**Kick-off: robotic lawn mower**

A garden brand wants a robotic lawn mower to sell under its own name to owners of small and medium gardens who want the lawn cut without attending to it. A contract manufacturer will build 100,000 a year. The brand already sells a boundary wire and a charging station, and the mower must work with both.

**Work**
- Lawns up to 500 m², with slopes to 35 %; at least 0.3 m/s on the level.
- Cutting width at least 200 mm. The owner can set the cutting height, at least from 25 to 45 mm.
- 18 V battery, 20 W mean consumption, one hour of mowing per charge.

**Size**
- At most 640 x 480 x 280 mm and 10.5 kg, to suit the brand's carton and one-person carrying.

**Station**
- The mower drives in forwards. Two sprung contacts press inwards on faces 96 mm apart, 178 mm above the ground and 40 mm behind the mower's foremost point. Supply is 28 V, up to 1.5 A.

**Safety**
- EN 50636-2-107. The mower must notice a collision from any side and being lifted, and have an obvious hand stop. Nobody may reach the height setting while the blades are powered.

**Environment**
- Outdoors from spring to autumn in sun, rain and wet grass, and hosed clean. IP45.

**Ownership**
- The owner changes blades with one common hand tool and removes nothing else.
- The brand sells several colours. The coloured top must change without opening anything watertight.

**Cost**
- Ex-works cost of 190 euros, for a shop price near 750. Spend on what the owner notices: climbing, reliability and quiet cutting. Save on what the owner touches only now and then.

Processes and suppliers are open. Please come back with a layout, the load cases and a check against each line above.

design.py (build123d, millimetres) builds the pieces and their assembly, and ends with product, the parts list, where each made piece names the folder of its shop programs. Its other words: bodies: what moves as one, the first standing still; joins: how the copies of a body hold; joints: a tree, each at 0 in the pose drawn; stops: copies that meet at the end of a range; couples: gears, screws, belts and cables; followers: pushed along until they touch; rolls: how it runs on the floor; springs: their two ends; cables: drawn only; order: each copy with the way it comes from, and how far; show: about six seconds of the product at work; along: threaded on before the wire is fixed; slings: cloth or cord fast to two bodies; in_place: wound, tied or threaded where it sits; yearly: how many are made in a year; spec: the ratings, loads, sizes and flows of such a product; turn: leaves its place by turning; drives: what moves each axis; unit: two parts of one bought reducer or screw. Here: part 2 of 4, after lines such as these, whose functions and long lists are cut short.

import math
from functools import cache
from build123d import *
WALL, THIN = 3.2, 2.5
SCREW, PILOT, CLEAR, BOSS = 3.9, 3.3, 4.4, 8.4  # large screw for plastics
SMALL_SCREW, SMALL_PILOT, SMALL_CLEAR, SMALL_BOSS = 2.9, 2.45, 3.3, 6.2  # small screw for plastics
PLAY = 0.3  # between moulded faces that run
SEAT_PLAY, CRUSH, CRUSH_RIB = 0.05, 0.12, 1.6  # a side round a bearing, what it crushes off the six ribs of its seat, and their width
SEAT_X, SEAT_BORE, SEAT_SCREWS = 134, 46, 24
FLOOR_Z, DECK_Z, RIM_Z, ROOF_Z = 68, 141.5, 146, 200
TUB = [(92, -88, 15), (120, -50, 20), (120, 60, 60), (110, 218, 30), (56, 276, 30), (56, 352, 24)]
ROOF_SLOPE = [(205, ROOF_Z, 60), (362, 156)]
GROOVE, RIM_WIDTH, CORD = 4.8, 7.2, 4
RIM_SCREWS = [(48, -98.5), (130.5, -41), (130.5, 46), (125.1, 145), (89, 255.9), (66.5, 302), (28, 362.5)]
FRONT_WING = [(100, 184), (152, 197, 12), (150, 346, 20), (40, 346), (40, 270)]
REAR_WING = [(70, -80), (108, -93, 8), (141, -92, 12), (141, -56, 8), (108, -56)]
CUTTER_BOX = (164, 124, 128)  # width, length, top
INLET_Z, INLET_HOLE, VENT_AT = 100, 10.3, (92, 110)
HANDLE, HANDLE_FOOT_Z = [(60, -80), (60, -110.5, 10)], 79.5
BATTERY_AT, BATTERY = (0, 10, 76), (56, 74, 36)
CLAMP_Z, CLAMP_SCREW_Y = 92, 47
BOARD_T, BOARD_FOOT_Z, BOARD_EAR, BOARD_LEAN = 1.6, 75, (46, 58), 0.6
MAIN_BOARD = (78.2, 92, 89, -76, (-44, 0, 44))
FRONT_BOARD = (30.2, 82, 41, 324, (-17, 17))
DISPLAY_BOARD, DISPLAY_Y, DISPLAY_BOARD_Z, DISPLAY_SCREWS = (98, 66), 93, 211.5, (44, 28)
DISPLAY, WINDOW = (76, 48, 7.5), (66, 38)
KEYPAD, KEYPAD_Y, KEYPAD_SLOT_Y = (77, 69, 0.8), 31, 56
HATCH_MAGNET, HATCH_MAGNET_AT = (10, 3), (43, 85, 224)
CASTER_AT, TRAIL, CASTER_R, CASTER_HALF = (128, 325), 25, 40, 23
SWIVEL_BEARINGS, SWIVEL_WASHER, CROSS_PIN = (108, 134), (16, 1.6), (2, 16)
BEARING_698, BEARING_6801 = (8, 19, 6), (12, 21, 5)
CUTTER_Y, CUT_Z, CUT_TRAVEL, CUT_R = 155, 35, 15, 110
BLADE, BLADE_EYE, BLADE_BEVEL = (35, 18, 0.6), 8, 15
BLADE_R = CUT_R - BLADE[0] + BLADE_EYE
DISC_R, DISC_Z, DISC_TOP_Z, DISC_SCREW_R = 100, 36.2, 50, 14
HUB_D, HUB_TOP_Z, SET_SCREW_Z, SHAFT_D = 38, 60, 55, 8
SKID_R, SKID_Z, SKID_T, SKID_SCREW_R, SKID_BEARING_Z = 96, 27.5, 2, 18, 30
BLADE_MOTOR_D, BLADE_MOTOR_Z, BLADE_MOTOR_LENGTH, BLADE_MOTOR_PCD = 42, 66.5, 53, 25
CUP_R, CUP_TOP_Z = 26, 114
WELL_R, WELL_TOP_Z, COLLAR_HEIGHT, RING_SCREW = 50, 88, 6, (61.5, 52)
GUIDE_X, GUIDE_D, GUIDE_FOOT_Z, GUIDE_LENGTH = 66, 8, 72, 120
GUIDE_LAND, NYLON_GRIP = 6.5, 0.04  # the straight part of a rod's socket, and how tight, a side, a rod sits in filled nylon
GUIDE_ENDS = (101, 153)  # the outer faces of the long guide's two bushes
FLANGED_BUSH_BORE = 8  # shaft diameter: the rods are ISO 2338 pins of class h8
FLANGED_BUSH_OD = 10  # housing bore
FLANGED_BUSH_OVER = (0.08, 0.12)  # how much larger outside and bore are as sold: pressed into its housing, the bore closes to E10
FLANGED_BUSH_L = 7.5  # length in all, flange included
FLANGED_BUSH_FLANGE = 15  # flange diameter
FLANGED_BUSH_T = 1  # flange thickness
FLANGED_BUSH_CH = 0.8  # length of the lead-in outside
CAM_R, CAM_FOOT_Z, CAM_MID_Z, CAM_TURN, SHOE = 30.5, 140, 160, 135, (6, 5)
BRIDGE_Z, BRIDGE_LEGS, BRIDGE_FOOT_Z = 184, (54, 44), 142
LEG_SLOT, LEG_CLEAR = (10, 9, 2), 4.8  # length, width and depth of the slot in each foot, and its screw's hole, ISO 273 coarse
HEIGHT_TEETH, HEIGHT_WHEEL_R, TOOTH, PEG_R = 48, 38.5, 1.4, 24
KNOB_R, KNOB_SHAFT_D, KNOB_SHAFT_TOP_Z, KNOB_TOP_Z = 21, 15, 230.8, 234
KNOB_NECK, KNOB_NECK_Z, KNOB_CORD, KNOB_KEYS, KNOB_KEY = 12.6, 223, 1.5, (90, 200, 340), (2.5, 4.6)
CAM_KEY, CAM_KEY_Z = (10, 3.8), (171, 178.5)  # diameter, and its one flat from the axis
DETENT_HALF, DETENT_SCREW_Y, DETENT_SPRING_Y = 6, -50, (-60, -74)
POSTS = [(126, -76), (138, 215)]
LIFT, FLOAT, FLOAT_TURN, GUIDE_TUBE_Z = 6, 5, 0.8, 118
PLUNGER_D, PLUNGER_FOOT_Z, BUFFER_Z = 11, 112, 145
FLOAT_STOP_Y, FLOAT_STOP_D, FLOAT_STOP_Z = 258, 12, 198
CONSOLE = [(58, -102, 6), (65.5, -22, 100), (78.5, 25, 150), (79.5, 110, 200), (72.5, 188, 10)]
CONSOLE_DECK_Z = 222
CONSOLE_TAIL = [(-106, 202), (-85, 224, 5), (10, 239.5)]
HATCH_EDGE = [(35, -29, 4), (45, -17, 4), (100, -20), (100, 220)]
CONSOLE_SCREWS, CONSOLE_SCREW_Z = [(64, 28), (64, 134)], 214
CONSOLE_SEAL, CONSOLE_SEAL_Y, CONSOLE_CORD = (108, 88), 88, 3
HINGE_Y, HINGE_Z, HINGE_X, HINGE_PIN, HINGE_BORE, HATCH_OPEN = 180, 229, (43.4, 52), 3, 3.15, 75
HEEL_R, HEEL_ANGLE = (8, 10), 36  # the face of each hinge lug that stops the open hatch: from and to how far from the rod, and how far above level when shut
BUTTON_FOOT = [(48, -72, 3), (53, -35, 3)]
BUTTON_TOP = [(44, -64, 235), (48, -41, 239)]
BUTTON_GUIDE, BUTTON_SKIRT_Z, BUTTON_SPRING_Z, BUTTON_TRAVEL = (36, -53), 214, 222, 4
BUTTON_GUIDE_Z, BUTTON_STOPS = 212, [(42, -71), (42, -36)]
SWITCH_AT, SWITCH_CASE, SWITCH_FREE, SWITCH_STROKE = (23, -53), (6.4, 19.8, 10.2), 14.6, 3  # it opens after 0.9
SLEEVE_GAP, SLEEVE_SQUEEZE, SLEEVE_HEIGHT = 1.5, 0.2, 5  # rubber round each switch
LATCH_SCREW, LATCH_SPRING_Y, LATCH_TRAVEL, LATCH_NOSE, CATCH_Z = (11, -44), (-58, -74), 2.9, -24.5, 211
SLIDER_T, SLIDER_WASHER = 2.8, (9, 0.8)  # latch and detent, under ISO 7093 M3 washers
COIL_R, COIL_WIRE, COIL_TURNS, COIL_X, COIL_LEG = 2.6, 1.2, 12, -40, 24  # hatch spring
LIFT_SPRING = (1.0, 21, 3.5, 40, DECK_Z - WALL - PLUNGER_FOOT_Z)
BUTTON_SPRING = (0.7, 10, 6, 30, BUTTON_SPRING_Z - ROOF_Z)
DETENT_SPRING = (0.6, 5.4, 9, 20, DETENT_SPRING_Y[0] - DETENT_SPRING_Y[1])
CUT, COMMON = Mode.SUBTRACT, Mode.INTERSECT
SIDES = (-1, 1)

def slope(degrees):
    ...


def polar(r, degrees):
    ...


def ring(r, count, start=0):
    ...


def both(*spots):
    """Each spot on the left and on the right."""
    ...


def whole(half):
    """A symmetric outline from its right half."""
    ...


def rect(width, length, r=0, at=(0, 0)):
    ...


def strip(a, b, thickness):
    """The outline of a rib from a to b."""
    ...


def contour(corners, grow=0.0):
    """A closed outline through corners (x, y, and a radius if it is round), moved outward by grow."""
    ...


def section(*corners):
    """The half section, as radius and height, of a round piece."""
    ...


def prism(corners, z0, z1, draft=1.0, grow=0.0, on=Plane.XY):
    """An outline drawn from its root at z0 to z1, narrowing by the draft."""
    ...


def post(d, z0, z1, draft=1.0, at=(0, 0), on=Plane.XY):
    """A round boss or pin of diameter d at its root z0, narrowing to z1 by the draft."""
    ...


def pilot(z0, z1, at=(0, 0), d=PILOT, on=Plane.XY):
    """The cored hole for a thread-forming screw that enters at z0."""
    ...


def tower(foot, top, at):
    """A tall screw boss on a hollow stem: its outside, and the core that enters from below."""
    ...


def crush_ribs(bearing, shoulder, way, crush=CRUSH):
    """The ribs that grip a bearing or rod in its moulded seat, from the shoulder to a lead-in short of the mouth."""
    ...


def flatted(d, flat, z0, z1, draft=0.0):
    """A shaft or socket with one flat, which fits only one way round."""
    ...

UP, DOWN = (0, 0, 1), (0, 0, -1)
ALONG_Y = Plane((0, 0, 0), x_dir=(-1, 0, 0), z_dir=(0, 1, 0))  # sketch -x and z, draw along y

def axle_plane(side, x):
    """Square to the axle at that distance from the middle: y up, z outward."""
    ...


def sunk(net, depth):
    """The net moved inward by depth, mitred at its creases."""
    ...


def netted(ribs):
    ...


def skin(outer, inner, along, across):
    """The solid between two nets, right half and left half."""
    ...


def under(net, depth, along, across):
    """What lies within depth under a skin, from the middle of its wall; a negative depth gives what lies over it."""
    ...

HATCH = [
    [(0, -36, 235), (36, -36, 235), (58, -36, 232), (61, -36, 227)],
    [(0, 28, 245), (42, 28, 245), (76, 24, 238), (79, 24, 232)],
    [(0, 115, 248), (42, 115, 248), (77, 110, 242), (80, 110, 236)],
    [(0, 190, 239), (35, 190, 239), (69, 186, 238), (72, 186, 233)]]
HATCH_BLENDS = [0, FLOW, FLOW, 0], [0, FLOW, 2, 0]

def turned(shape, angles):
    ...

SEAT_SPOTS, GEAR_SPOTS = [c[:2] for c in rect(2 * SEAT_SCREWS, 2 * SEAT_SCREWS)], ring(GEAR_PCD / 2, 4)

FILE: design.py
# ---------------------------------------------------------------- chassis
CUTTER_AT, INSIDE_Z, SHELF_Z = (0, CUTTER_Y), FLOOR_Z + WALL, DECK_Z - WALL
INLET_Y = TUB[-1][1] - WALL - (RIM_Z - INLET_Z) * slope(2)  # inside the front wall
TOWERS = [c[:2] for c in rect(2 * BRIDGE_LEGS[0], 2 * BRIDGE_LEGS[1])]
CLAMP_SCREWS = [(0, BATTERY_AT[1] + side * CLAMP_SCREW_Y) for side in SIDES]
LOOM_CLIPS = [(-96, 70), (-96, 170), (-62, 244)]
GUIDE_BOSS_Z, RING_FOOT_Z = GUIDE_ENDS[0] - CUT_TRAVEL, WELL_TOP_Z - COLLAR_HEIGHT
RING_SCREWS = both(*(polar(RING_SCREW[0], side * RING_SCREW[1]) for side in SIDES))


def board_plane(board):
    """A standing board's back face, leaning on its ribs; z points to the middle of the chassis."""
    way, (c, s) = -math.copysign(1, board[3]), polar(1, BOARD_LEAN)
    return Plane((0, board[3], BOARD_FOOT_Z), x_dir=(-way, 0, 0), z_dir=(0, way * c, s))


def board_screws(board):
    """Where the screws stand whose washers hold a board down by its ears."""
    return [tuple(board_plane(board).from_local_coords((side * (board[2] - 5), BOARD_EAR[1], BOARD_T + 4.7))) for side in SIDES]


def tub(z0, z1, draft, grow=0.0):
    return prism(whole(TUB), z0, z1, draft, grow)


def tub_room():
    """The inside of the lower chassis, with all that stands in it."""
    stems = [tower(FLOOR_Z, BRIDGE_FOOT_Z, (x, CUTTER_Y + y)) for x, y in TOWERS] + [tower(FLOOR_Z, z, (x, y)) for b in (MAIN_BOARD, FRONT_BOARD) for x, y, z in board_screws(b)]
    box, cradle, low = rect(*CUTTER_BOX[:2], 14, CUTTER_AT), rect(*BATTERY[:2], 5, BATTERY_AT), INSIDE_Z - 1
    with BuildPart() as walls:
        add([prism(box, low, CUTTER_BOX[2], 0.6), prism(cradle, low, CLAMP_Z - 2, 0.6, grow=3.1)])
        add([prism(box, low, CUTTER_BOX[2], -0.6, grow=-3), prism(cradle, low, CLAMP_Z, -0.6, grow=0.3)], mode=CUT)
        add(prism(rect(24, 20, 0, (-24, CUTTER_Y - CUTTER_BOX[1] / 2)), CUTTER_BOX[2] + 1, CUTTER_BOX[2] - 12, 5), mode=CUT)  # way for the blade motor's loom
    with BuildPart() as ribs:
        for board, wall in ((MAIN_BOARD, TUB[0][1]), (FRONT_BOARD, TUB[-1][1])):
            plane = board_plane(board)
            front = board[3] + math.copysign(6, plane.z_dir.Y)
            add([prism(strip((x, wall), (x, front), 2.8), low, SHELF_Z, BOARD_LEAN) for x in board[4]])
            add(plane * prism([(0, 0), (BOARD_T + 0.2, 0), (BOARD_T + 0.6, 3), (9, 3), (9, 90), (0, 90)], -60, 60, 0, on=Plane.ZY), mode=CUT)
    with BuildPart() as room:
        add(tub(RIM_Z + 1, INSIDE_Z, 2, slope(2) - WALL))
        fillet(room.faces().sort_by(Axis.Z)[0].edges(), 5)
        add([walls.part, ribs.part, post(2 * WELL_R + 6, low, WELL_TOP_Z, 0.6, CUTTER_AT)], mode=CUT)
        add([stem for stem, _ in stems], mode=CUT)
        add([post(13.6, low, GUIDE_BOSS_Z, 0.6, (x, CUTTER_Y)) for x, in both((GUIDE_X,))], mode=CUT)
        add([post(BOSS, low, CLAMP_Z, 0.6, at) for at in CLAMP_SCREWS] + [post(SMALL_BOSS + 0.3, low, RING_FOOT_Z, 0.6, (x, CUTTER_Y + y)) for x, y in RING_SCREWS], mode=CUT)
        add([prism(rect(BATTERY[0] + 3, 2.2, 0, (0, BATTERY_AT[1] + y)), low, BATTERY_AT[2], 1) for y in (-22, 22)], mode=CUT)
        add([prism(rect(240, 2.2, 0, (0, y)), low, INSIDE_Z + 7, 1) for y in (-48, 80, 232, 268)], mode=CUT)
        add([prism(strip((x, y), (x + math.copysign(16, x), y), 2.6), low, SHELF_Z - 6, 0.6) for x, y in both((108, 38), (108, -36), (105, 100), (102, 140), (98, 195))], mode=CUT)
        add([post(3.2, low, INSIDE_Z + 16, 1, (x + side * 4, y)) for x, y in LOOM_CLIPS for side in SIDES], mode=CUT)
    return room.part, [core for _, core in stems]


def outrigger(outline, depth, ribs=()):
    """An outrigger: a shelf with a skirt and ribs under it."""
    with BuildPart() as hollow:
        add(prism(outline, DECK_Z - depth - 1, SHELF_Z, 1, grow=-THIN - 0.2))
        for a, b in ribs:
            add(prism(strip(a, b, 2.3), DECK_Z, DECK_Z - depth - 2, 0.6), mode=CUT)
    with BuildPart() as wing:
        add(prism(outline, DECK_Z, DECK_Z - depth, 1))
        add(hollow.part, mode=CUT)
    return wing.part


def motor_seat():
    """Along the axle, from inside the wall out to the seat."""
    with BuildPart() as seat:
        add(post(SEAT_BORE + 7.4, -22, 0, 0.6))
        add([post(BOSS + 0.2, -22, 0, 0.6, at) for at in SEAT_SPOTS])
        add(turned(prism(strip((24, 0), (31.5, 0), 2.4), -22, -1, 0.6), range(45, 360, 90)))
    return seat.part


def make_lower_chassis():
    room, cores = tub_room()
    low, high = SWIVEL_BEARINGS
    seat, width = BEARING_698[1] / 2 + SEAT_PLAY, BEARING_698[2]
    cx, cy = CASTER_AT
    wings = [outrigger(FRONT_WING, 22, [((cx - 10, cy - 4), (48, cy - 34)), ((cx - 2, cy - 10), (100, 222)), ((cx + 9, cy), (150, cy)), ((70, 262), (151, 262)), ((104, 234), (151, 234))]), outrigger(REAR_WING, 14)]
    seats = [axle_plane(side, SEAT_X) for side in SIDES]
    with BuildPart() as chassis:
        add(tub(RIM_Z, FLOOR_Z, 2))
        fillet(chassis.faces().sort_by(Axis.Z)[0].edges(), 5 + WALL)
        add([tub(DECK_Z, z, 1, RIM_WIDTH) for z in (RIM_Z, SHELF_Z)])
        add([w for wing in wings for w in (wing, wing.mirror(Plane.YZ))])
        add([post(BOSS, DECK_Z, z, 1, at) for at in both(*RIM_SCREWS) for z in (RIM_Z, RIM_Z - 16.5)])
        add([post(25, DECK_Z, low - 1, 0.6, at) for at in both(CASTER_AT)])
        add([post(PLUNGER_D + 5.6, DECK_Z, GUIDE_TUBE_Z, 0.6, at) for at in both(*POSTS)])
        add([plane * motor_seat() for plane in seats])
        add(hoop(whole(HANDLE), -WALL - 0.9, 0, DECK_Z, HANDLE_FOOT_Z, 0.6) & prism(rect(200, 40, 0, (0, TUB[0][1] - 16.5)), DECK_Z, HANDLE_FOOT_Z, 0))  # carrying handle, which also backs the rear panel
        add(room, mode=CUT)
        add(tub(RIM_Z + 1, DECK_Z, 1, GROOVE) - tub(DECK_Z - 1, RIM_Z + 2, 1), mode=CUT)  # groove for the cord seal
        add([*cores, post(2 * WELL_R + 0.6, FLOOR_Z - 1, WELL_TOP_Z + 1, 0.6, CUTTER_AT)], mode=CUT)
        add(post(INLET_HOLE, INLET_Y - 1, INLET_Y + WALL + 1, 0, (0, INLET_Z), ALONG_Y), mode=CUT)  # charging socket
        add([pilot(RING_FOOT_Z, INSIDE_Z + 1, (x, CUTTER_Y + y), SMALL_PILOT) for x, y in RING_SCREWS], mode=CUT)
        add([pilot(RIM_Z, RIM_Z - 14, at) for at in both(*RIM_SCREWS)] + [pilot(CLAMP_Z, INSIDE_Z, at) for at in CLAMP_SCREWS], mode=CUT)
        add([pilot(BRIDGE_FOOT_Z, BRIDGE_FOOT_Z - 14.5, (x, CUTTER_Y + y)) for x, y in TOWERS], mode=CUT)
        add([pilot(z, z - 14.5, (x, y)) for b in (MAIN_BOARD, FRONT_BOARD) for x, y, z in board_screws(b)], mode=CUT)
        socket = section((0, GUIDE_FOOT_Z), (GUIDE_D / 2 + SEAT_PLAY, GUIDE_FOOT_Z), (GUIDE_D / 2 + SEAT_PLAY, GUIDE_FOOT_Z + GUIDE_LAND),
                         (GUIDE_D / 2 + 0.18, GUIDE_BOSS_Z - 0.6), (GUIDE_D / 2 + 0.6, GUIDE_BOSS_Z), (0, GUIDE_BOSS_Z))
        swivel = section((0, low - 1), (seat + 0.6, low - 1), (seat, low), (seat, low + width), (seat - 0.6, low + width), (seat - 0.95, high), (seat, high), (seat, high + width), (seat + 0.5, DECK_Z), (0, DECK_Z))
        add([Pos(x, CUTTER_Y) * Solid.revolve(socket, 360, Axis.Z) for x, in both((GUIDE_X,))] + [Pos(at) * Solid.revolve(swivel, 360, Axis.Z) for at in both(CASTER_AT)], mode=CUT)
        add([Pos(at) * rib for at in both(CASTER_AT) for rib in (*crush_ribs(BEARING_698, low + width, -1), *crush_ribs(BEARING_698, high, 1))])
        add([post(PLUNGER_D + 0.6, DECK_Z, GUIDE_TUBE_Z, 0.55, at) for at in both(*POSTS)], mode=CUT)
        add([s for on in seats for s in (post(SEAT_BORE + 0.2, 0, -22, 0.55, on=on), post(SEAT_BORE + 4.8, 0, -1.55, 0, on=on), *(pilot(0, -15.5, at, on=on) for at in SEAT_SPOTS))], mode=CUT)
    return chassis.part


def roof_z(y):
    (y0, z0, _), (y1, z1) = ROOF_SLOPE
    return min(z0, z0 + (z1 - z0) * (y - y0) / (y1 - y0))


def dome(inset):
    """The upper chassis as a solid, or the room in it."""
    with BuildPart(mode=Mode.PRIVATE) as solid:
        add(tub(RIM_Z, ROOF_Z + 1, 2, -inset))
        add(prism([(-120, ROOF_Z), *ROOF_SLOPE, (ROOF_SLOPE[-1][0], 100), (-120, 100)], -150, 150, 0, grow=-inset, on=Plane.YZ), mode=COMMON)
        fillet([e for f in solid.faces() if f.normal_at().Z > 0.9 for e in f.edges() if abs(e.center().X) > 1 or not 0 < e.center().Y < 300], 7 - inset)
    return solid.part


SEAL_LINE, SEAL_WALL_Z = rect(*CONSOLE_SEAL, 10, (0, CONSOLE_SEAL_Y)), ROOF_Z + 2.1
SWITCH_Z, SWITCH_FOOT = ROOF_Z, rect(*SWITCH_CASE[:2], 0.5)
BUTTON_PIN_Z, LATCH_GUIDE = 229, rect(SMALL_BOSS - 0.6, 9, 1)


def hoop(outline, inner, outer, z0, z1, draft=1.0):
    """A wall along an outline, between two offsets of it."""
    return prism(outline, z0, z1, draft, outer) - prism(outline, z0, z1, -draft, inner)


def make_upper_chassis():
    top, under_roof, shaft = ROOF_Z - 1, ROOF_Z - WALL, KNOB_SHAFT_D / 2
    stop_foot = roof_z(FLOAT_STOP_Y) - 9
    with BuildPart() as room:
        add(dome(WALL))
        add([prism(rect(240, 2.2, 0, (0, y)), ROOF_Z, under_roof - 8, 1) for y in (-14, 16)], mode=CUT)
        add(post(2 * shaft + 6.4, ROOF_Z, BRIDGE_Z + SLIDER_T + PLAY, 1, CUTTER_AT), mode=CUT)
    with BuildPart() as chassis:
        add([dome(0), tub(RIM_Z, RIM_Z + WALL, 1, RIM_WIDTH)])
        add([post(BOSS + 0.8, RIM_Z, RIM_Z + WALL, 1, at) for at in both(*RIM_SCREWS)])
        add(prism(rect(BOSS + 1.2, 6, 0.5, RIM_SCREWS[2]), RIM_Z, RIM_Z + WALL, 1))  # flat for the gate
        add(hoop(whole(TUB), 1.2, GROOVE - 1.2, RIM_Z, DECK_Z + 2.7, 3))  # tongue on the cord seal
        add([hoop(SEAL_LINE, a, a + 1.8, top, ROOF_Z + 3.5) for a in (-3.7, 1.9)])
        add([post(BOSS, top, CONSOLE_SCREW_Z - THIN, 1, at) for at in both(*CONSOLE_SCREWS)])
        add(post(FLOAT_STOP_D + 2 * (FLOAT_STOP_Z - stop_foot) * slope(1), stop_foot, FLOAT_STOP_Z + LIFT + 4, 1, (0, FLOAT_STOP_Y)))
        add(post(2 * shaft + 7.4, top, ROOF_Z + 3, 1, CUTTER_AT))
        for x, y in both(BUTTON_GUIDE):
            add([post(4.3, top, BUTTON_PIN_Z, 0.55, (x, y)), post(13.6, top, ROOF_Z + THIN, 0, (x, y)) - post(BUTTON_SPRING[1] + 0.6, top, ROOF_Z + THIN, 0, (x, y))])
        for x, y in both(LATCH_SCREW):
            add([prism(rect(2.2, 28, 0, (x, y - 1)), top, CATCH_Z, 1), prism(rect(10, 2.2, 0, (x, y)), top, CATCH_Z, 1), Pos(x, y) * prism(LATCH_GUIDE, top, CATCH_Z + SLIDER_T + PLAY, 0.55, grow=0.15)])
        add(prism([(-5.2, -6), (-3, -6), (-3, 0), (3, 0), (3, -6), (5.2, -6), (5.2, 2.4), (-5.2, 2.4)], top, CATCH_Z + 5, 0.55, on=Plane((0, LATCH_SPRING_Y[1], 0), x_dir=(-1, 0, 0), z_dir=UP)))
        add([Pos(at) * prism(SWITCH_FOOT, top, SWITCH_Z + SLEEVE_HEIGHT, 1, SLEEVE_GAP + 2.2) for at in both(SWITCH_AT)])
        add([prism(rect(2.6, 7, 0.6, at), top, BUTTON_SKIRT_Z - BUTTON_TRAVEL, 1) for at in both(*BUTTON_STOPS)])
        add(room.part, mode=CUT)
        add([s for at in both(SWITCH_AT) for s in (Pos(at) * prism(SWITCH_FOOT, SWITCH_Z, SWITCH_Z + SLEEVE_HEIGHT, 0, SLEEVE_GAP), prism(rect(4.6, 18, 0, at), SWITCH_Z, under_roof - 1, 1))], mode=CUT)
        add(prism(SEAL_LINE, ROOF_Z + 1, under_roof - 1, 1, grow=-7), mode=CUT)
        add(post(FLOAT_STOP_D - 4.4, stop_foot - 3, FLOAT_STOP_Z + LIFT + 1.5, 1, (0, FLOAT_STOP_Y)), mode=CUT)
        add([post(2 * shaft + 0.5, BRIDGE_Z, ROOF_Z + 1, -0.55, CUTTER_AT), post(2 * shaft + 3.2, ROOF_Z + 3, ROOF_Z + 0.3, 0, CUTTER_AT), post(5, ROOF_Z, under_roof, 0, VENT_AT)], mode=CUT)
        add([post(CLEAR, RIM_Z, RIM_Z + WALL, 0, at) for at in both(*RIM_SCREWS)], mode=CUT)
        add([pilot(CONSOLE_SCREW_Z, ROOF_Z - 0.5, at) for at in both(*CONSOLE_SCREWS)] + [pilot(CATCH_Z + 4, ROOF_Z - 0.5, at, SMALL_PILOT) for at in both(LATCH_SCREW)], mode=CUT)
    return chassis.part


def make_cord(outline, offset, d):
    path = contour(outline, offset)
    with BuildPart() as cord:
        with BuildSketch(Plane(path @ 0, z_dir=path % 0)):
            Circle(d / 2)
        sweep(path=path)
    return cord.part


def make_spring_seat():
    r, bore = LIFT_SPRING[1] / 2, LIFT_SPRING[1] / 2 + 0.2
    with BuildPart() as seat:
        revolve(section((CLEAR / 2, -THIN), (r + 1.3, -THIN), (r + 1.4, 0), (r + 1.35, 1.2), (bore, 1.2), (bore, 0), (CLEAR / 2, 0)), Axis.Z)
    return seat.part


def make_battery():
    with BuildPart() as battery:
        Box(*BATTERY, align=(Align.CENTER, Align.CENTER, Align.MIN))
        fillet(battery.edges(), 5)
    return battery.part


def make_battery_clamp():
    """About the foot of the battery."""
    foot, top, half = CLAMP_Z - BATTERY_AT[2], BATTERY[2], BATTERY[1] / 2
    with BuildPart() as clamp:
        add(prism(rect(*BATTERY[:2], 5), foot, top + THIN, 1, grow=THIN + 0.7))
        fillet(clamp.faces().sort_by(Axis.Z)[-1].edges(), 4)
        add(prism(rect(15, 2 * CLAMP_SCREW_Y + 12, 5), foot, foot + THIN, 1))
        add([prism(rect(1.8, 2 * half + 18, 0, (x, 0)), foot, foot + 10, 1) for x in (-5.8, 5.8)])
        with BuildPart(mode=CUT) as room:
            add(prism(rect(*BATTERY[:2], 5), foot, top, 1, grow=0.7))
            fillet(room.faces().sort_by(Axis.Z)[-1].edges(), 1.5)
        add([prism(rect(16, 52, 4, (x, 0)), top + THIN, top, 1) for x in (-13, 13)], mode=CUT)
        add([post(CLEAR, foot, foot + THIN, 0, (0, side * CLAMP_SCREW_Y)) for side in SIDES], mode=CUT)
    return clamp.part


# ---------------------------------------------------------------- cutting unit, about the disc's axis
BLADE_SPOTS, DISC_SCREWS, SKID_SCREWS, BLADE_MOTOR_SCREWS = ring(BLADE_R, 3), ring(DISC_SCREW_R, 3, 60), ring(SKID_SCREW_R, 3), ring(BLADE_MOTOR_PCD / 2, 3, 90)
SKID_BEARINGS = (SKID_BEARING_Z, SKID_BEARING_Z + BEARING_698[2])  # two, against the skid plate's tilt
NECK_D, NECK_Z, STUB_Z, BORE_Z = 11, SKID_BEARINGS[1] + BEARING_698[2], SKID_BEARING_Z + 0.2, DISC_TOP_Z - 3
HUB_HOLE, SHAFT_THREAD = 4.3, 8  # the screw that holds the skid bearings goes on through the hub into the motor's shaft
INSERT, INSERT_FLANGE = (5.6, 6), (7.9, 1)  # as set: its knurls, 6.3 over their tips, have melted into the hole
SHOULDER, RELIEF, BLADE_SCREW_HEAD, BLADE_SCREW_LENGTH = (INSERT[0], 1.4), (3.1, 1), (10, 2.2, 5.6), 5.5  # the head's width, height and width at its end: it tapers, so that it can't catch in the skid plate
BLADE_HOLE, SKID_HOLES, SKID_RIM = 6.2, (24.9, 13), 0.8  # the skid plate's centre, the ways to the blade screws, and the chamfers round these
CUP_FOOT_Z, SHAFT_FLAT = BLADE_MOTOR_Z - WALL, SHAFT_D / 2 - 0.5
BUSH_SEATS = (GUIDE_ENDS[0] + FLANGED_BUSH_T, GUIDE_ENDS[1] - FLANGED_BUSH_T)
CAM_RISE = CUT_TRAVEL / CAM_TURN  # for each degree
CAM_SLOPE, POST_X = math.degrees(CAM_RISE) / CAM_R, -CAM_R - 4  # the ramp's, and the face of the post that carries its shoe
BELLOWS_COLLAR_Z, BELLOWS_STRETCH, BELLOWS_LIP, MOTOR_SEAL = 66, 0.022, 1.5, (34, 1.5)
CUP_COLLAR = (CUP_R - (CUP_TOP_Z - WALL - BELLOWS_COLLAR_Z - 3.5) * slope(0.6)) * (1 - BELLOWS_STRETCH)
WELL_RIM, TIE = WELL_R + 3 - (WELL_TOP_Z - INSIDE_Z) * slope(0.6), (4.8, 1.3)

def make_blade_stator():
    r, foot, top = BLADE_MOTOR_D / 2, BLADE_MOTOR_Z, BLADE_MOTOR_Z + BLADE_MOTOR_LENGTH
    with BuildPart() as stator:
        revolve(section((4.05, foot - 2), (8, foot - 2), (8, foot), (r, foot, 0.5), (r, top, 2), (0, top), (0, top - 2), (4.05, top - 2), (4.05, top - 10), (11.3, top - 10), (11.3, foot + 8), (4.05, foot + 8)), Axis.Z)
        add([post(3, foot, foot + 6, 0, at) for at in BLADE_MOTOR_SCREWS], mode=CUT)
    return stator.part


def make_blade_rotor():
    r, foot, top = SHAFT_D / 2, BLADE_MOTOR_Z, BLADE_MOTOR_Z + BLADE_MOTOR_LENGTH
    with BuildPart() as rotor:
        revolve(section((0, BORE_Z), (r - 0.5, BORE_Z), (r, BORE_Z + 0.5), (r, foot + 8.1), (11, foot + 8.1), (11, top - 10.1), (r, top - 10.1), (r, top - 2.5), (0, top - 2.5)), Axis.Z)
        add([prism(rect(2, SHAFT_D, 0, (SHAFT_FLAT + 1, 0)), SET_SCREW_Z - 3, HUB_TOP_Z, 0), post(4, BORE_Z, BORE_Z + SHAFT_THREAD, 0)], mode=CUT)
    return rotor.part


def make_disc_hub():
    r, stub = HUB_D / 2, BEARING_698[0] / 2 - 0.01
    with BuildPart() as hub:
        revolve(section((HUB_HOLE / 2, STUB_Z), (stub - 0.5, STUB_Z), (stub, STUB_Z + 0.5), (stub, NECK_Z), (NECK_D / 2, NECK_Z), (NECK_D / 2, DISC_TOP_Z), (r - 0.5, DISC_TOP_Z), (r, DISC_TOP_Z + 0.5), (r, HUB_TOP_Z - 0.5), (r - 0.5, HUB_TOP_Z),
                        (SHAFT_D / 2 + 0.5, HUB_TOP_Z), (SHAFT_D / 2, HUB_TOP_Z - 0.5), (SHAFT_D / 2, BORE_Z), (HUB_HOLE / 2, BORE_Z)), Axis.Z)
        with Locations(*[(*at, HUB_TOP_Z) for at in DISC_SCREWS]):
            Hole(2)
        add(post(5, 0, r + 1, 0, (0, SET_SCREW_Z), Plane.YZ), mode=CUT)
    return hub.part


def make_cutting_disc():
    flat, top = BLADE_R - 12, DISC_Z + WALL
    with BuildPart() as disc:
        revolve(section((NECK_D / 2 + 0.05, DISC_TOP_Z - WALL), (26, DISC_TOP_Z - WALL, 10), (flat, DISC_Z, 20), (DISC_R, DISC_Z), (DISC_R - 0.2, top + 4, 0.8), (DISC_R - 2.2, top + 4, 0.8), (DISC_R - 2.4, top, 1),
                        (flat + 0.4, top, 17), (26.4, DISC_TOP_Z, 13), (NECK_D / 2 + 0.05, DISC_TOP_Z)), Axis.Z)
        add([post(INSERT[0] + 6, top - 1, DISC_Z + INSERT[1], 1, at) for at in BLADE_SPOTS])
        add(turned(prism(strip((BLADE_R + 4.5, 0), (DISC_R - 1.5, 0), 1.8), top - 1, top + 2.5, 1), (0, 120, 240)))
        add([post(INSERT[0], DISC_Z, DISC_Z + INSERT[1] + 0.5, 0, at) for at in BLADE_SPOTS] + [post(4.5, DISC_TOP_Z, DISC_Z, 0, at) for at in DISC_SCREWS], mode=CUT)
    return disc.part


def make_blade_insert():
    """Set from above, so that a blade's pull only seats its flange; the screw's shoulder tightens on its end."""
    (d, length), (flange, t) = INSERT, INSERT_FLANGE
    with BuildPart() as insert:
        revolve(section((2, 0), (d / 2, 0), (d / 2, length), (flange / 2, length), (flange / 2, length + t), (2, length + t)), Axis.Z)
    return insert.part


def make_blade():
    """About its eye."""
    length, width, t = BLADE
    with BuildPart() as blade:
        add(prism([(-width / 2, 0), (width / 2, 0), (width / 2 - t / slope(BLADE_BEVEL), t), (t / slope(BLADE_BEVEL) - width / 2, t)], -BLADE_EYE, length - BLADE_EYE, 0, on=Plane.YZ))
        Hole(BLADE_HOLE / 2)
    return blade.part


def make_blade_screw():
    """The shoulder's face at z = 0, the thread pointing down."""
    (d, h), (head, tall, tip) = SHOULDER, BLADE_SCREW_HEAD
    with BuildPart() as screw:
        revolve(section((0, -BLADE_SCREW_LENGTH), (2, -BLADE_SCREW_LENGTH), (2, -RELIEF[1]), (RELIEF[0] / 2, -RELIEF[1]), (RELIEF[0] / 2, 0), (d / 2, 0), (d / 2, h), (head / 2, h), (head / 2, h + 0.3), (tip / 2, h + tall), (0, h + tall)), Axis.Z)
        with BuildSketch(Plane.XY.offset(h + tall)):
            RegularPolygon(1.5, 6, major_radius=False)
        extrude(amount=-2, mode=CUT)
    return screw.part


def make_skid_plate():
    with BuildPart() as plate:
        with BuildSketch():
            Circle(SKID_R)
            Circle(SKID_HOLES[0] / 2, mode=CUT)
            with Locations(*SKID_SCREWS):
                Circle(SMALL_CLEAR / 2, mode=CUT)
            with Locations(*BLADE_SPOTS):
                Circle(SKID_HOLES[1] / 2, mode=CUT)
        extrude(amount=SKID_T)
        add([post(SKID_HOLES[1] + 2 * SKID_RIM + 2, z + way, z - way * (SKID_RIM + 1), 45, at) for z, way in ((SKID_T, 1), (0, -1)) for at in BLADE_SPOTS], mode=CUT)  # the screws' heads slide over these rims
    return plate.part


def make_skid_housing():
    foot, seat, width = SKID_Z + SKID_T, BEARING_698[1] / 2 + SEAT_PLAY, BEARING_698[2]
    with BuildPart() as housing:
        add([post(45, foot, foot + 2, 1), post(24.6, foot, NECK_Z + 1.3, 1), *(post(SMALL_BOSS + 0.3, foot, NECK_Z, 1, at) for at in SKID_SCREWS)])
        add(post(SKID_HOLES[0] - 0.1, foot, SKID_Z, 1))  # centres the plate
        revolve(section((0, SKID_Z), (10.7, SKID_Z), (10.6, SKID_Z + 1.9), (seat + 0.4, SKID_Z + 1.9), (seat + 0.11, SKID_BEARING_Z), (seat - 0.01, NECK_Z), (8.5, NECK_Z), (8.6, NECK_Z + 2), (0, NECK_Z + 2)), Axis.Z, mode=CUT)
        add(crush_ribs((*BEARING_698[:2], 2 * width), NECK_Z, -1))
        add([pilot(foot, NECK_Z, at, SMALL_PILOT) for at in SKID_SCREWS], mode=CUT)
    return housing.part


SKID_SCREW_Z = SKID_Z - 2.2


def make_skid_cap():
    foot = SKID_Z - 5
    with BuildPart() as cap:
        revolve(section((0, foot), (24.3, foot, 2), (24.5, SKID_Z), (22.5, SKID_Z), (22, foot + 2), (11.1, foot + 2), (11, SKID_Z - 0.1), (9.45, SKID_Z - 0.1),
                        (9.4, SKID_BEARING_Z - 0.5), (9, SKID_BEARING_Z), (8.1, SKID_BEARING_Z), (7.9, foot + 2), (0, foot + 2)), Axis.Z)
        add([post(10, foot + 1, SKID_Z, 1, at) for at in SKID_SCREWS])
        add([s for at in SKID_SCREWS for s in (post(6.2, foot, SKID_SCREW_Z, 1, at), post(SMALL_CLEAR, SKID_SCREW_Z, SKID_Z, 0, at))], mode=CUT)
    return cap.part


def under_shoe(length, x0, x1):
    """The room under the shoe, whose sole slopes like the cam's ramp, from its front edge so far back."""
    front = SHOE[0] / 2
    return prism([(front, CUP_TOP_Z), (front, CAM_MID_Z - front * CAM_SLOPE), (front - length, CAM_MID_Z + (length - front) * CAM_SLOPE), (front - length, CUP_TOP_Z)], x0, x1, 0, on=Plane.YZ)


def make_motor_cup():
    """The cam lifts it between its two rods, in their plane; a long guide on the left holds it square, and an oblong one on the right keeps it from turning."""
    top, crest, bush, (low, high), left = CUP_TOP_Z, CAM_MID_Z + SHOE[1], FLANGED_BUSH_OD, BUSH_SEATS, (-GUIDE_X, 0)
    with BuildPart() as shoe:
        add(prism(rect(9, SHOE[0], 0, (POST_X + 2.5, 0)), CAM_MID_Z - 1, crest, 0.55))
        add(under_shoe(SHOE[0], POST_X - 3, -CUP_R), mode=CUT)
    with BuildPart() as cup:
        add(post(2 * CUP_R, top - WALL, CUP_FOOT_Z, 0.6))
        chamfer(cup.edges().sort_by(Axis.Z)[0], 1)  # leads it into the bellows
        add(prism(whole([(20, -31, 14), (GUIDE_X + 10, -10, 7), (GUIDE_X + 10, 10, 7), (20, 31, 14)]), top - WALL, top, 1))
        add([post(bush + 5.6, top, high, 0.6, left), post(bush + 5.2, top - WALL, low, 0.6, left), post(bush + 4.8, top, GUIDE_ENDS[1], 0.6, (GUIDE_X, 0))])
        add([prism(rect(3.4, 15, 0, (POST_X - 1.7, 0)), top, crest, 0.55), shoe.part])
        add([prism(strip((POST_X - 2, 0), (6 - GUIDE_X, 0), 2.6), top, high - 4, 0.55), prism(strip((POST_X - 2, 5.5), (1.5 - CUP_R, 5.5), 2.2), top, top + 9, 0.6)])
        add(prism(strip((CUP_R - 1, 0), (GUIDE_X - 6, 0), 2.2), top, top + 9, 0.6))
        add([post(2 * (CUP_R - THIN), top, BLADE_MOTOR_Z, 0.6), post(16.1, CUP_FOOT_Z, BLADE_MOTOR_Z, 0)], mode=CUT)
        add([post(3.4, CUP_FOOT_Z, BLADE_MOTOR_Z, 0, at) for at in BLADE_MOTOR_SCREWS], mode=CUT)
        add(make_ring(MOTOR_SEAL[0] - 0.6, MOTOR_SEAL[0] + 2 * MOTOR_SEAL[1] + 0.6, BLADE_MOTOR_Z - 1.2, BLADE_MOTOR_Z), mode=CUT)  # groove for the motor's O-ring
        for mouth, way in ((low, 1), (high, -1)):  # seats of the two bushes
            seat, floor = bush / 2, mouth + way * (FLANGED_BUSH_L - FLANGED_BUSH_T)
            bore = section((0, mouth), (seat + 0.4, mouth), (seat, mouth + way * 0.5), (seat, floor), (seat - 0.2, floor), (seat - 0.4, (low + high) / 2), (0, (low + high) / 2))
            add(Pos(left) * Solid.revolve(bore, 360, Axis.Z), mode=CUT)
        add([prism(rect(GUIDE_D + 1.2, GUIDE_D + 0.2, 3.5, (GUIDE_X, 0)), GUIDE_ENDS[1] - 6, z, draft) for z, draft in ((GUIDE_ENDS[1], 0), (top - WALL, -0.6))], mode=CUT)
    return cup.part


def make_flanged_bush_bush():
    with BuildPart() as bush:
        with Locations((0, 0, FLANGED_BUSH_T - FLANGED_BUSH_L)):
            Cylinder((FLANGED_BUSH_OD + FLANGED_BUSH_OVER[0]) / 2, FLANGED_BUSH_L, align=(Align.CENTER, Align.CENTER, Align.MIN))
        chamfer(bush.edges().filter_by(GeomType.CIRCLE).sort_by(Axis.Z)[0], FLANGED_BUSH_CH, FLANGED_BUSH_CH * math.tan(math.radians(30)), reference=bush.faces().filter_by(GeomType.CYLINDER)[0])
        Cylinder(FLANGED_BUSH_FLANGE / 2, FLANGED_BUSH_T, align=(Align.CENTER, Align.CENTER, Align.MIN))
        Cylinder((FLANGED_BUSH_BORE + FLANGED_BUSH_OVER[1]) / 2, 3 * FLANGED_BUSH_L, mode=Mode.SUBTRACT)
        rims = bush.edges().filter_by(GeomType.CIRCLE)
        chamfer(rims.group_by(Axis.Z)[-1].sort_by(SortBy.RADIUS)[0], 0.3 * FLANGED_BUSH_T)
        fillet(rims.group_by(Axis.Z)[-1].sort_by(SortBy.RADIUS)[-1], 0.2 * FLANGED_BUSH_T)
    return bush.part


def make_bellows():
    """A double fold from the well's rim to the foot of the motor cup, where its collar is tied from below."""
    t, top, collar, low, crest = 1.1, WELL_TOP_Z, BELLOWS_COLLAR_Z, 72, 86
    rim, cup, outer, inner = WELL_RIM - 0.2, CUP_COLLAR, WELL_R - 1.1, CUP_R + 3
    with BuildPart() as bellows:
        revolve(section((rim, top), (rim + 0.1, RING_FOOT_Z), (rim + 2.1, RING_FOOT_Z), (rim + 2, top + BELLOWS_LIP, 1), (outer - t, top + BELLOWS_LIP, 1.5), (outer - 1 - t, low + t, 3), (outer - 9 + t, low + t, 3),
                        (inner + 9, crest, 3.8), (inner, crest, 3.8), (cup + 0.1, collar + 7), (cup, collar), (cup + 1.9, collar), (cup + 2, collar + 7.5),
                        (inner + t, crest - t, 2.7), (inner + 9 - t, crest - t, 2.7), (outer - 9, low, 4), (outer - 1, low, 4), (outer, top)), Axis.Z)
    return bellows.part


def make_bellows_ring():
    """Its sleeve squeezes the bellows' outer collar on to the well, from 2 to 1.6, and its lip holds the collar down."""
    foot, lip, grip = RING_FOOT_Z, WELL_TOP_Z + BELLOWS_LIP - 0.2, WELL_RIM + 1.6
    with BuildPart() as ring_:
        revolve(section((grip + 0.7, foot), (grip + 2.4, foot), (grip + 2.2, lip + 2, 1), (WELL_R, lip + 2), (WELL_R - 0.1, lip), (grip - 0.1, lip), (grip, foot + 1.2)), Axis.Z)
        for x, y in RING_SCREWS:
            add(Rot(Z=math.degrees(math.atan2(y, x))) * prism([(grip + 1.3, -4.5), (RING_SCREW[0] + 4, -4.5, 4), (RING_SCREW[0] + 4, 4.5, 4), (grip + 1.3, 4.5)], foot, foot + THIN, 1))
        add([post(SMALL_CLEAR, foot, foot + THIN, 0, at) for at in RING_SCREWS], mode=CUT)
    return ring_.part


def make_cable_tie(r):
    """Drawn tight round the bellows' inner collar."""
    width, t = TIE
    with BuildPart() as tie:
        revolve(section((r, 0), (r + t, 0), (r + t, width), (r, width)), Axis.Z)
        add(prism(rect(4.4, 7, 0.8, (r + 2.8, 0)), -1.2, width + 1.2, 0))
    return tie.part


def make_height_cam():
    floor, sweep_to = CAM_FOOT_Z + THIN, CAM_TURN + 12
    steps = [k * sweep_to / 10 for k in range(-10, 11)]
    ramp = Solid.make_loft([Rot(Z=180 + a) * (Plane.XZ * contour([(CAM_R - 3, CAM_FOOT_Z - 1), (CAM_R + 3, CAM_FOOT_Z - 1), (CAM_R + 3, CAM_MID_Z + a * CAM_RISE), (CAM_R - 3, CAM_MID_Z + a * CAM_RISE)])) for a in steps])
    with BuildPart() as wall:
        revolve(section((CAM_R - 1.4, CAM_FOOT_Z), (CAM_R + 1.4, CAM_FOOT_Z), (CAM_R + 1, BRIDGE_Z - 4), (CAM_R - 1, BRIDGE_Z - 4)), Axis.Z)
        add(ramp, mode=COMMON)
        add(prism([(0, 0), *((x, y) for x, y in (polar(60, 180 + s * (sweep_to - 2)) for s in (1, -1)))], CAM_FOOT_Z - 1, BRIDGE_Z, -0.6), mode=CUT)
    with BuildPart() as cam:
        add([wall.part, post(2 * CAM_R + 4, CAM_FOOT_Z, floor, 1), post(15, floor, CAM_KEY_Z[0], 1), flatted(*CAM_KEY, *CAM_KEY_Z)])
        chamfer(cam.faces().sort_by(Axis.Z)[-1].edges(), 0.4)
        add([post(10, CAM_FOOT_Z, CAM_KEY_Z[0] - 2.2, 1), pilot(CAM_KEY_Z[1], CAM_FOOT_Z)], mode=CUT)
    return cam.part


PEG_D = 4


def make_bridge():
    top, under_top, slot, rod_end = BRIDGE_Z, BRIDGE_Z - WALL, PEG_D + 0.6, GUIDE_FOOT_Z + GUIDE_LENGTH
    outline = whole([(12, DETENT_SPRING_Y[1] - 7, 4), (20, -59, 10), (69, -57, 10), (GUIDE_X + 14, -8, 20), (GUIDE_X + 14, 8, 20), (69, 57, 10)])
    reach, detent, seat = CAM_TURN - math.degrees(0.3 / PEG_R), (0, DETENT_SCREW_Y), GUIDE_D / 2 + SEAT_PLAY
    socket = section((0, rod_end), (seat, rod_end), (seat, rod_end - GUIDE_LAND), (seat + 0.15, under_top + 0.5), (seat + 0.5, under_top), (0, under_top))
    with BuildPart() as bridge:
        add([prism(outline, top, under_top, 1), hoop(outline, -2.2, 0, top, top - 8)])
        add([post(15, top - 1, BRIDGE_FOOT_Z - LEG_SLOT[2], 1, at) for at in TOWERS] + [post(13.4, top - 1, rod_end + 2.2, 1, at) for at in both((GUIDE_X, 0))])
        add([Pos(detent) * prism(LATCH_GUIDE, top, top + SLIDER_T + PLAY, 0), post(SMALL_BOSS, top - 1, top - 7, 1, detent)])
        add(prism(rect(9, 2.2, 0, (0, DETENT_SPRING_Y[1] - 1.1)), top, top + 4.5, 0.55))
        add([prism(rect(2, 19, 0.5, at), top, top + SLIDER_T, 1) for at in both((DETENT_HALF + PLAY / 2 + 1, DETENT_SCREW_Y - 2))])  # rails, so that the detent can't cock
        add([s for at in TOWERS for s in (post(10.2, top, BRIDGE_FOOT_Z + WALL, 1, at), post(LEG_CLEAR, BRIDGE_FOOT_Z, top, 0, at))], mode=CUT)
        with BuildSketch(Plane.XY.offset(BRIDGE_FOOT_Z - LEG_SLOT[2])):  # the slots point at the cutter's axis, and centre the bridge on its towers however the two mouldings shrink
            for x, y in TOWERS:
                with Locations((x, y)):
                    SlotOverall(*LEG_SLOT[:2], rotation=math.degrees(math.atan2(y, x)))
        extrude(amount=LEG_SLOT[2], taper=3, mode=CUT)
        for at in both((GUIDE_X, 0)):  # the rods are pressed in, so that the whole height gear is built on the bench
            add(Pos(at) * Solid.revolve(socket, 360, Axis.Z), mode=CUT)
            add([Pos(at) * rib for rib in crush_ribs((0, GUIDE_D, GUIDE_LAND), rod_end, -1, NYLON_GRIP)])
        add([post(KNOB_SHAFT_D + 0.7, top, under_top, 0), pilot(top + 4, top - 8, detent, SMALL_PILOT)], mode=CUT)
        add(prism(rect(DETENT_SPRING[1] + 0.6, DETENT_SPRING[4] + 1, 0, (0, sum(DETENT_SPRING_Y) / 2 + 0.5)), top, under_top, 0), mode=CUT)
        with BuildSketch(Plane.XY.offset(top)):  # its ends stop the height wheel's peg
            SlotArc(Edge.make_three_point_arc(polar(PEG_R, 90 - reach), (0, PEG_R), polar(PEG_R, 90 + reach)), slot)
        extrude(amount=-WALL, mode=CUT)
    return bridge.part


def make_height_wheel():
    """Its teeth, its face on the bridge, the detent's rails and the cam's ramp run in grease."""
    top, (key, deep) = BRIDGE_Z + SLIDER_T, KNOB_KEY
    teeth = [polar(HEIGHT_WHEEL_R - TOOTH * (1 - k % 2), k * 180 / HEIGHT_TEETH) for k in range(2 * HEIGHT_TEETH) if k != HEIGHT_TEETH // 2]
    with BuildPart() as wheel:
        add([prism(teeth, BRIDGE_Z, top, 0), post(KNOB_SHAFT_D + 0.3, top, KNOB_NECK_Z, 0.55), post(KNOB_NECK, KNOB_NECK_Z, KNOB_SHAFT_TOP_Z, 0.55)])
        add([post(KNOB_SHAFT_D + 0.3, BRIDGE_Z, CAM_KEY_Z[0] + 0.2, 0.55), post(PEG_D, BRIDGE_Z, BRIDGE_Z - WALL, 0, (0, PEG_R))])
        add(turned(prism(strip((0, 0), (KNOB_NECK, 0), key + 0.2), KNOB_SHAFT_TOP_Z, KNOB_SHAFT_TOP_Z - deep - PLAY, 1), KNOB_KEYS), mode=CUT)
        add([post(9, KNOB_SHAFT_TOP_Z, CAM_KEY_Z[1] + THIN, 0.55), post(CLEAR, CAM_KEY_Z[1], BRIDGE_Z, 0), flatted(CAM_KEY[0] + 0.1, CAM_KEY[1] + 0.05, *CAM_KEY_Z)], mode=CUT)
        add(flatted(CAM_KEY[0] + 1.7, CAM_KEY[1] + 0.85, CAM_KEY_Z[0], CAM_KEY_Z[0] + 1, 45), mode=CUT)
    return wheel.part


def guide_slot(at, travel):
    """The slot in which a slider runs back along its boss."""
    return prism(rect(SMALL_BOSS - 0.1, 9.5 + travel, 1.1, (at[0], at[1] + travel / 2)), 0, SLIDER_T, 0)


def make_detent():
    root, (x, y) = HEIGHT_WHEEL_R - TOOTH, polar(HEIGHT_WHEEL_R, 180 / HEIGHT_TEETH)
    tip, tail = root + math.hypot(x - root, y) / y - math.sqrt(2), DETENT_SPRING_Y[0]  # a nose of R1 rests on both flanks
    with BuildPart() as detent:
        add(prism([(0, -tip, 1), *whole([(DETENT_HALF, -tip - DETENT_HALF), (DETENT_HALF, tail, 1), (1.2, tail), (1.2, tail - 5)])], 0, SLIDER_T, 0))
        add(guide_slot((0, DETENT_SCREW_Y), TOOTH + 0.3), mode=CUT)
    return detent.part


def make_height_knob():
    """Three keys turn the shaft, and an O-ring on its neck holds the knob and seals the bore."""
    foot, top, ceiling, (key, deep) = CONSOLE_DECK_Z + 0.6, KNOB_TOP_Z - 1, KNOB_SHAFT_TOP_Z, KNOB_KEY
    bore, grip, step = KNOB_NECK / 2 + 0.15, KNOB_NECK / 2 + 0.76 * KNOB_CORD, KNOB_NECK_Z + 2.2
    with BuildPart() as knob:
        revolve(section((0, top), (KNOB_R - 1, top, 2), (KNOB_R, foot), (KNOB_R - 2.8, foot), (KNOB_R - 3.4, ceiling, 1), (9.4, ceiling), (9.3, foot),
                        (grip + 0.4, foot), (grip, foot + 0.6), (grip, step), (bore, step), (bore - 0.1, ceiling), (0, ceiling)), Axis.Z)
        add([post(7, top + 1, foot + 2, 2, at) for at in ring(KNOB_R + 2, 12, 15)], mode=CUT)
        add(prism([(0, 2 - KNOB_R, 0.8), (3.5, -7, 0.8), (-3.5, -7, 0.8)], top, KNOB_TOP_Z, 5))  # pointer
        add(turned(prism(strip((3.8, 0), (bore + 1, 0), key), ceiling, ceiling - deep, 1), KNOB_KEYS))
    return knob.part


# ---------------------------------------------------------------- console, hatch and stop button
CONSOLE_FOOT_Z, PANE_T, PANE_LAP = ROOF_Z + 0.5, 1, 3
DISPLAY_SPOTS = [(x, DISPLAY_Y + y) for x, y, _ in rect(2 * DISPLAY_SCREWS[0], 2 * DISPLAY_SCREWS[1])]
HINGE_AT, HINGE_LUG = (HINGE_Y, HINGE_Z), 4
HINGE_CLIP_X = HINGE_X[-1] + 1.5 * HINGE_LUG + PLAY
HINGE_ROD = round(2 * HINGE_CLIP_X + 7)
HINGE_PAD_Z = 238.5  # where the spring bears on the hatch
HOOK_PAD = Plane((0, LATCH_NOSE, 232.8), x_dir=(1, 0, 0), z_dir=(0, slope(1), 1))  # over the hatch's barb
FINGER_RECESS = [(31, -13, 5), (56, 20)]
PLUNGER_AT, PLUNGER_TOP_Z, SWITCH_TRAVEL = (SWITCH_AT[0], SWITCH_AT[1] - 2.5), SWITCH_Z + SWITCH_FREE, 2.6
RAMP_Y, RAMP = -52, LATCH_TRAVEL / BUTTON_TRAVEL  # the button's wedge in the latch


def tail_z(y):
    (y0, z0, _), (y1, z1) = CONSOLE_TAIL[1:]
    return z0 + (z1 - z0) * (y - y0) / (y1 - y0)


def sloped(half, grow=0.0, drop=0.0):
    """A symmetric outline on the plane through its two corners (x, y, z)."""
    (x0, y0, z0), (x1, y1, z1) = half
    plane = Plane((0, y0, z0 - drop), x_dir=(1, 0, 0), z_dir=(0, z0 - z1, y1 - y0))
    return plane * contour(whole([(x0, 0, 3.5), (x1, math.hypot(y1 - y0, z1 - z0), 3.5)]), grow)


def console_block(inset):
    with BuildPart(mode=Mode.PRIVATE) as block:
        add(prism(whole(CONSOLE), CONSOLE_FOOT_Z, 242, 1, 0.4 - inset))
        add(prism([(CONSOLE_TAIL[0][0], 190), *CONSOLE_TAIL, (220, CONSOLE_TAIL[-1][1]), (220, 190)], -90, 90, 0, -inset, Plane.YZ), mode=COMMON)
        add(prism(whole(HATCH_EDGE), CONSOLE_DECK_Z - inset, 245, -1, 0.8 + inset), mode=CUT)
    return block.part


def make_console():
    deck, under_deck_z = CONSOLE_DECK_Z, CONSOLE_DECK_Z - THIN
    with BuildPart() as room:
        add(console_block(THIN))
        add([hoop(SEAL_LINE, -1.1, 1.1, deck, SEAL_WALL_Z, 0.55), post(KNOB_SHAFT_D + 5.4, deck, ROOF_Z + 3.1, 0.55, CUTTER_AT)], mode=CUT)
        add([post(13.4, deck, CONSOLE_SCREW_Z - THIN, 1, at) for at in both(*CONSOLE_SCREWS)] + [post(SMALL_BOSS + 0.2, deck, DISPLAY_BOARD_Z, 1, at) for at in DISPLAY_SPOTS], mode=CUT)
        add([prism(rect(14, 2, 0, at), 232, BUTTON_SKIRT_Z + THIN, 0.6) for at in both((59.5, BUTTON_GUIDE[1]))], mode=CUT)  # stops for the button's ears
    with BuildPart() as towers:
        add([prism(rect(HINGE_LUG, 11, 0, (x + HINGE_LUG + PLAY, HINGE_Y)), deck, HINGE_Z + 5, 0.6) for x in HINGE_X])
        add(prism([(HINGE_Y - 6, deck - 1), (HINGE_Y - 4, HINGE_Z + 4, 4), (HINGE_Y + 4, HINGE_Z + 4, 4), (HINGE_Y + 5.5, deck - 1)], 0, 90, 0, on=Plane.YZ), mode=COMMON)
        add(post(HINGE_BORE, 0, 90, 0, HINGE_AT, Plane.YZ), mode=CUT)
    with BuildPart() as ledge:  # over the front wall; the heels of the open hatch land on it
        add(prism(rect(HINGE_X[1] - HINGE_X[0] + HINGE_LUG + 2, 20, 0, (sum(HINGE_X) / 2, HINGE_Y)), deck, HINGE_Z, 1))
        add(Pos(0, *HINGE_AT) * Rot(X=HEEL_ANGLE - HATCH_OPEN) * prism(rect(180, 6, 0, (0, HEEL_R[0] + 3)), 0, -6, 0), mode=COMMON)
        add(prism(whole(CONSOLE), CONSOLE_FOOT_Z, 242, 1, 0.4), mode=COMMON)
    with BuildPart() as console:
        add(console_block(0))
        add(room.part, mode=CUT)
        add([towers.part, towers.part.mirror(Plane.YZ), ledge.part, ledge.part.mirror(Plane.YZ)])
        add(prism(rect(2, 7, 0.5, (COIL_X + COIL_LENGTH + 2.2, HINGE_Y)), deck, HINGE_Z - HINGE_PIN / 2 - PLAY, 1))  # keeps the spring in its place
        add(prism(whole(BUTTON_FOOT), 220, 240, 0.6, 0.7), mode=CUT)
        add([prism(rect(12, 9, 1, (0, LATCH_NOSE + 0.3)), deck, under_deck_z, 0), prism(rect(22, 2, 0.8, (0, KEYPAD_SLOT_Y)), deck, under_deck_z, 0)], mode=CUT)
        add([prism(rect(*WINDOW, 2, (0, DISPLAY_Y)), deck, z, 0, grow) for z, grow in ((under_deck_z, 0), (deck - PANE_T, PANE_LAP + 0.2))], mode=CUT)
        add(prism(rect(*KEYPAD[:2], 3, (0, KEYPAD_Y)), deck, deck - 0.5, 0, 0.3), mode=CUT)
        add([s for at in both(*CONSOLE_SCREWS) for s in (post(8.8, deck, CONSOLE_SCREW_Z, 1, at), post(CLEAR, deck, ROOF_Z, 0, at))], mode=CUT)
        add([post(KNOB_SHAFT_D + 0.9, deck, ROOF_Z, 0.55, CUTTER_AT), *(pilot(DISPLAY_BOARD_Z, under_deck_z + 0.5, at, SMALL_PILOT) for at in DISPLAY_SPOTS)], mode=CUT)
        ticks = turned(prism(rect(1, 4, 0, (0, -KNOB_R - 3)), deck, deck - 0.3, 0), range(-CAM_TURN, CAM_TURN + 1, 45))  # one for each 5 mm of cutting height
        add([Pos(CUTTER_AT) * tick for tick in ticks], mode=CUT)
    return console.part


def make_hatch():
    net, magnet, magnet_z = netted(HATCH), HATCH_MAGNET[0], HATCH_MAGNET_AT[2]
    heel = [(*polar(HEEL_R[1], HEEL_ANGLE), 0), (*polar(HEEL_R[0] - 1, HEEL_ANGLE), 0.8)]  # lands flat on the console's ledge when the hatch is open
    lug = [(HINGE_Y + y, HINGE_Z + z, r) for y, z, r in ((8.4, 15, 0), *heel, (4, -4.5, 3), (-4, -4.5, 3), (-10, 15, 0))]
    with BuildPart() as hanging:
        for x, in both(*zip(HINGE_X)):
            add(prism(rect(HINGE_LUG + 0.1, 30, 0, (x, HINGE_Y)), 245, HINGE_Z - 5, 0.55) & prism(lug, -90, 90, 0, on=Plane.YZ))
        add([prism(rect(10, 2.9, 0, (0, LATCH_NOSE + 1.9)), 245, CATCH_Z - 4, 0.55), prism(rect(8, 6, 1, (COIL_X + 16, HINGE_Y - COIL_LEG + 3)), 250, HINGE_PAD_Z, 1)])
        add([post(4, 245, CONSOLE_DECK_Z + 0.2, 1, at) for at in both((50, -8))])  # rests
        add(prism(rect(13, 8, 0, (0, -3)), 8, 0, 1, on=HOOK_PAD))
        add(post(magnet + 3.2, magnet_z, 250, -0.6, HATCH_MAGNET_AT))  # its magnet tells the display board that the hatch is shut
        add([post(magnet + 0.1, magnet_z, magnet_z + HATCH_MAGNET[1], 0, HATCH_MAGNET_AT), post(magnet - 0.6, magnet_z, 250, 0.6, HATCH_MAGNET_AT)], mode=CUT)
    with BuildPart() as ribs:
        add([prism(rect(2, 112, 0, at), 250, 228, 0.6) for at in both((32, 82))] + [prism(rect(110, 2, 0, (0, y)), 250, 228, 0.6) for y in (40, 120)])
    with BuildPart() as hatch:
        add(skin(net, sunk(net, WALL), *HATCH_BLENDS))
        add([hanging.part & under(net, 45, *HATCH_BLENDS), ribs.part & under(net, 5.5, *HATCH_BLENDS)])
        add(prism(whole(HATCH_EDGE), 200, 250, 0.6, 0.3), mode=COMMON)
        add(prism(rect(200, 10, 0, (0, HATCH[-1][0][1] + 4.4)), 230, 245, 1), mode=CUT)  # flat for the gate
        add(prism(whole(FINGER_RECESS), 0, 6, -55, on=Plane((0, 0, 240), x_dir=(1, 0, 0), z_dir=(0, -slope(12.5), 1))), mode=CUT)
        barb = [(LATCH_NOSE + 1.5, CATCH_Z), (LATCH_NOSE - 2.2, CATCH_Z), (LATCH_NOSE - 2.2, CATCH_Z - 0.7), (LATCH_NOSE + 0.9, CATCH_Z - 3.8), (LATCH_NOSE + 1.5, CATCH_Z - 3.8)]
        add(prism(barb, -4, 4, 0, on=Plane.YZ))
        add(post(HINGE_PIN + PLAY, -60, 60, 0, HINGE_AT, Plane.YZ), mode=CUT)
    return hatch.part


def make_hinge_rod():
    with BuildPart() as rod:
        Cylinder(HINGE_PIN / 2, HINGE_ROD)
    return rod.part


def leg_angle(rise):
    """How far a leg of the hatch spring leans out to end so far from the coil's axis."""
    return math.degrees(math.asin(rise / math.hypot(COIL_LEG, COIL_R)) - math.atan(COIL_R / COIL_LEG))


COIL_PITCH = COIL_WIRE + 0.05
LOW_LEG, HIGH_LEG = leg_angle(HINGE_Z - CONSOLE_DECK_Z - COIL_WIRE / 2), leg_angle(HINGE_PAD_Z - HINGE_Z - COIL_WIRE / 2)
COIL_ANGLE = 360 * COIL_TURNS + 180 - LOW_LEG - HIGH_LEG
COIL_LENGTH = COIL_PITCH * COIL_ANGLE / 360


def spring_leg(x, side, angle):
    """Root and tip of a leg, about the hinge's axis."""
    root = Vector(x, COIL_R * math.sin(math.radians(angle)), side * COIL_R * math.cos(math.radians(angle)))
    return root, root + Vector(0, -math.cos(math.radians(angle)), side * math.sin(math.radians(angle))) * COIL_LEG


COIL_LEGS = spring_leg(0, -1, LOW_LEG), spring_leg(COIL_LENGTH, 1, HIGH_LEG)


def make_hatch_spring():
    r = COIL_WIRE / 2
    with BuildPart() as spring:
        with BuildSketch(Plane.YZ.offset(-r)):
            Circle(COIL_R + r + 0.01)
            Circle(COIL_R - r - 0.01, mode=CUT)
        extrude(amount=COIL_LENGTH + COIL_WIRE)
        add([Solid.make_cylinder(r - 0.005, COIL_LEG, Plane(root, z_dir=tip - root)) for root, tip in COIL_LEGS])
    return spring.part


def button_block(inset):
    foot = [(x, y, tail_z(y) + 1) for x, y, _ in BUTTON_FOOT]
    skirt = [(x, y, BUTTON_SKIRT_Z) for x, y, _ in BUTTON_FOOT]
    return Solid.make_loft([sloped(skirt, 0.3 - inset), sloped(foot, -inset, inset / 3), sloped(BUTTON_TOP, -inset * 0.7, inset)], ruled=True)

def make_stop_button():
    top, low = 242, CATCH_Z + 0.5
    ramp = [(RAMP_Y - RAMP * (z - CATCH_Z - SLIDER_T), z) for z in (low - 1, low + 8)]
    with BuildPart() as room:
        add(button_block(2.4))
        add([post(BUTTON_SPRING[1] + 0.6, top, BUTTON_SPRING_Z, 0.6, at) for at in both(BUTTON_GUIDE)], mode=CUT)
        add([post(BUTTON_SPRING[1] - 1.8, BUTTON_SPRING_Z, BUTTON_GUIDE_Z, 0.6, at) for at in both(BUTTON_GUIDE)], mode=CUT)
        add([post(4.2, top, PLUNGER_TOP_Z + BUTTON_TRAVEL - SWITCH_TRAVEL, 0.6, at) for at in both(PLUNGER_AT)], mode=CUT)
    with BuildPart() as wedge:
        add(prism(rect(2.9, 9.7, 0, (0, RAMP_Y)), top, low, 0.6) & prism(rect(9, 20, 0, (0, RAMP_Y)), low, 225, 0).fuse(button_block(1.2)))
        add(prism([*ramp, (RAMP_Y - 9, ramp[1][1]), (RAMP_Y - 9, ramp[0][1])], -3, 3, 0, on=Plane.YZ), mode=CUT)
    with BuildPart() as button:
        add(button_block(0))
        fillet(button.faces().sort_by(Axis.Z)[-1].edges(), 1.5)
        add([prism(rect(9, 8, 1, at), BUTTON_SKIRT_Z, BUTTON_SKIRT_Z + THIN, 1) for at in both((51.5, BUTTON_GUIDE[1]))])  # ears
        add(room.part, mode=CUT)
        add(wedge.part)
        add([prism(rect(5.5, 4.5, 2, at), BUTTON_GUIDE_Z, BUTTON_PIN_Z + BUTTON_TRAVEL + 0.6, 0.55) for at in both(BUTTON_GUIDE)], mode=CUT)  # oblong, so that either end can go down alone
        add([prism(rect(37, 8, 0, (0, y)), BUTTON_SKIRT_Z, 220.5, 1) for _, y, _ in BUTTON_FOOT], mode=CUT)  # over the latch
    return button.part
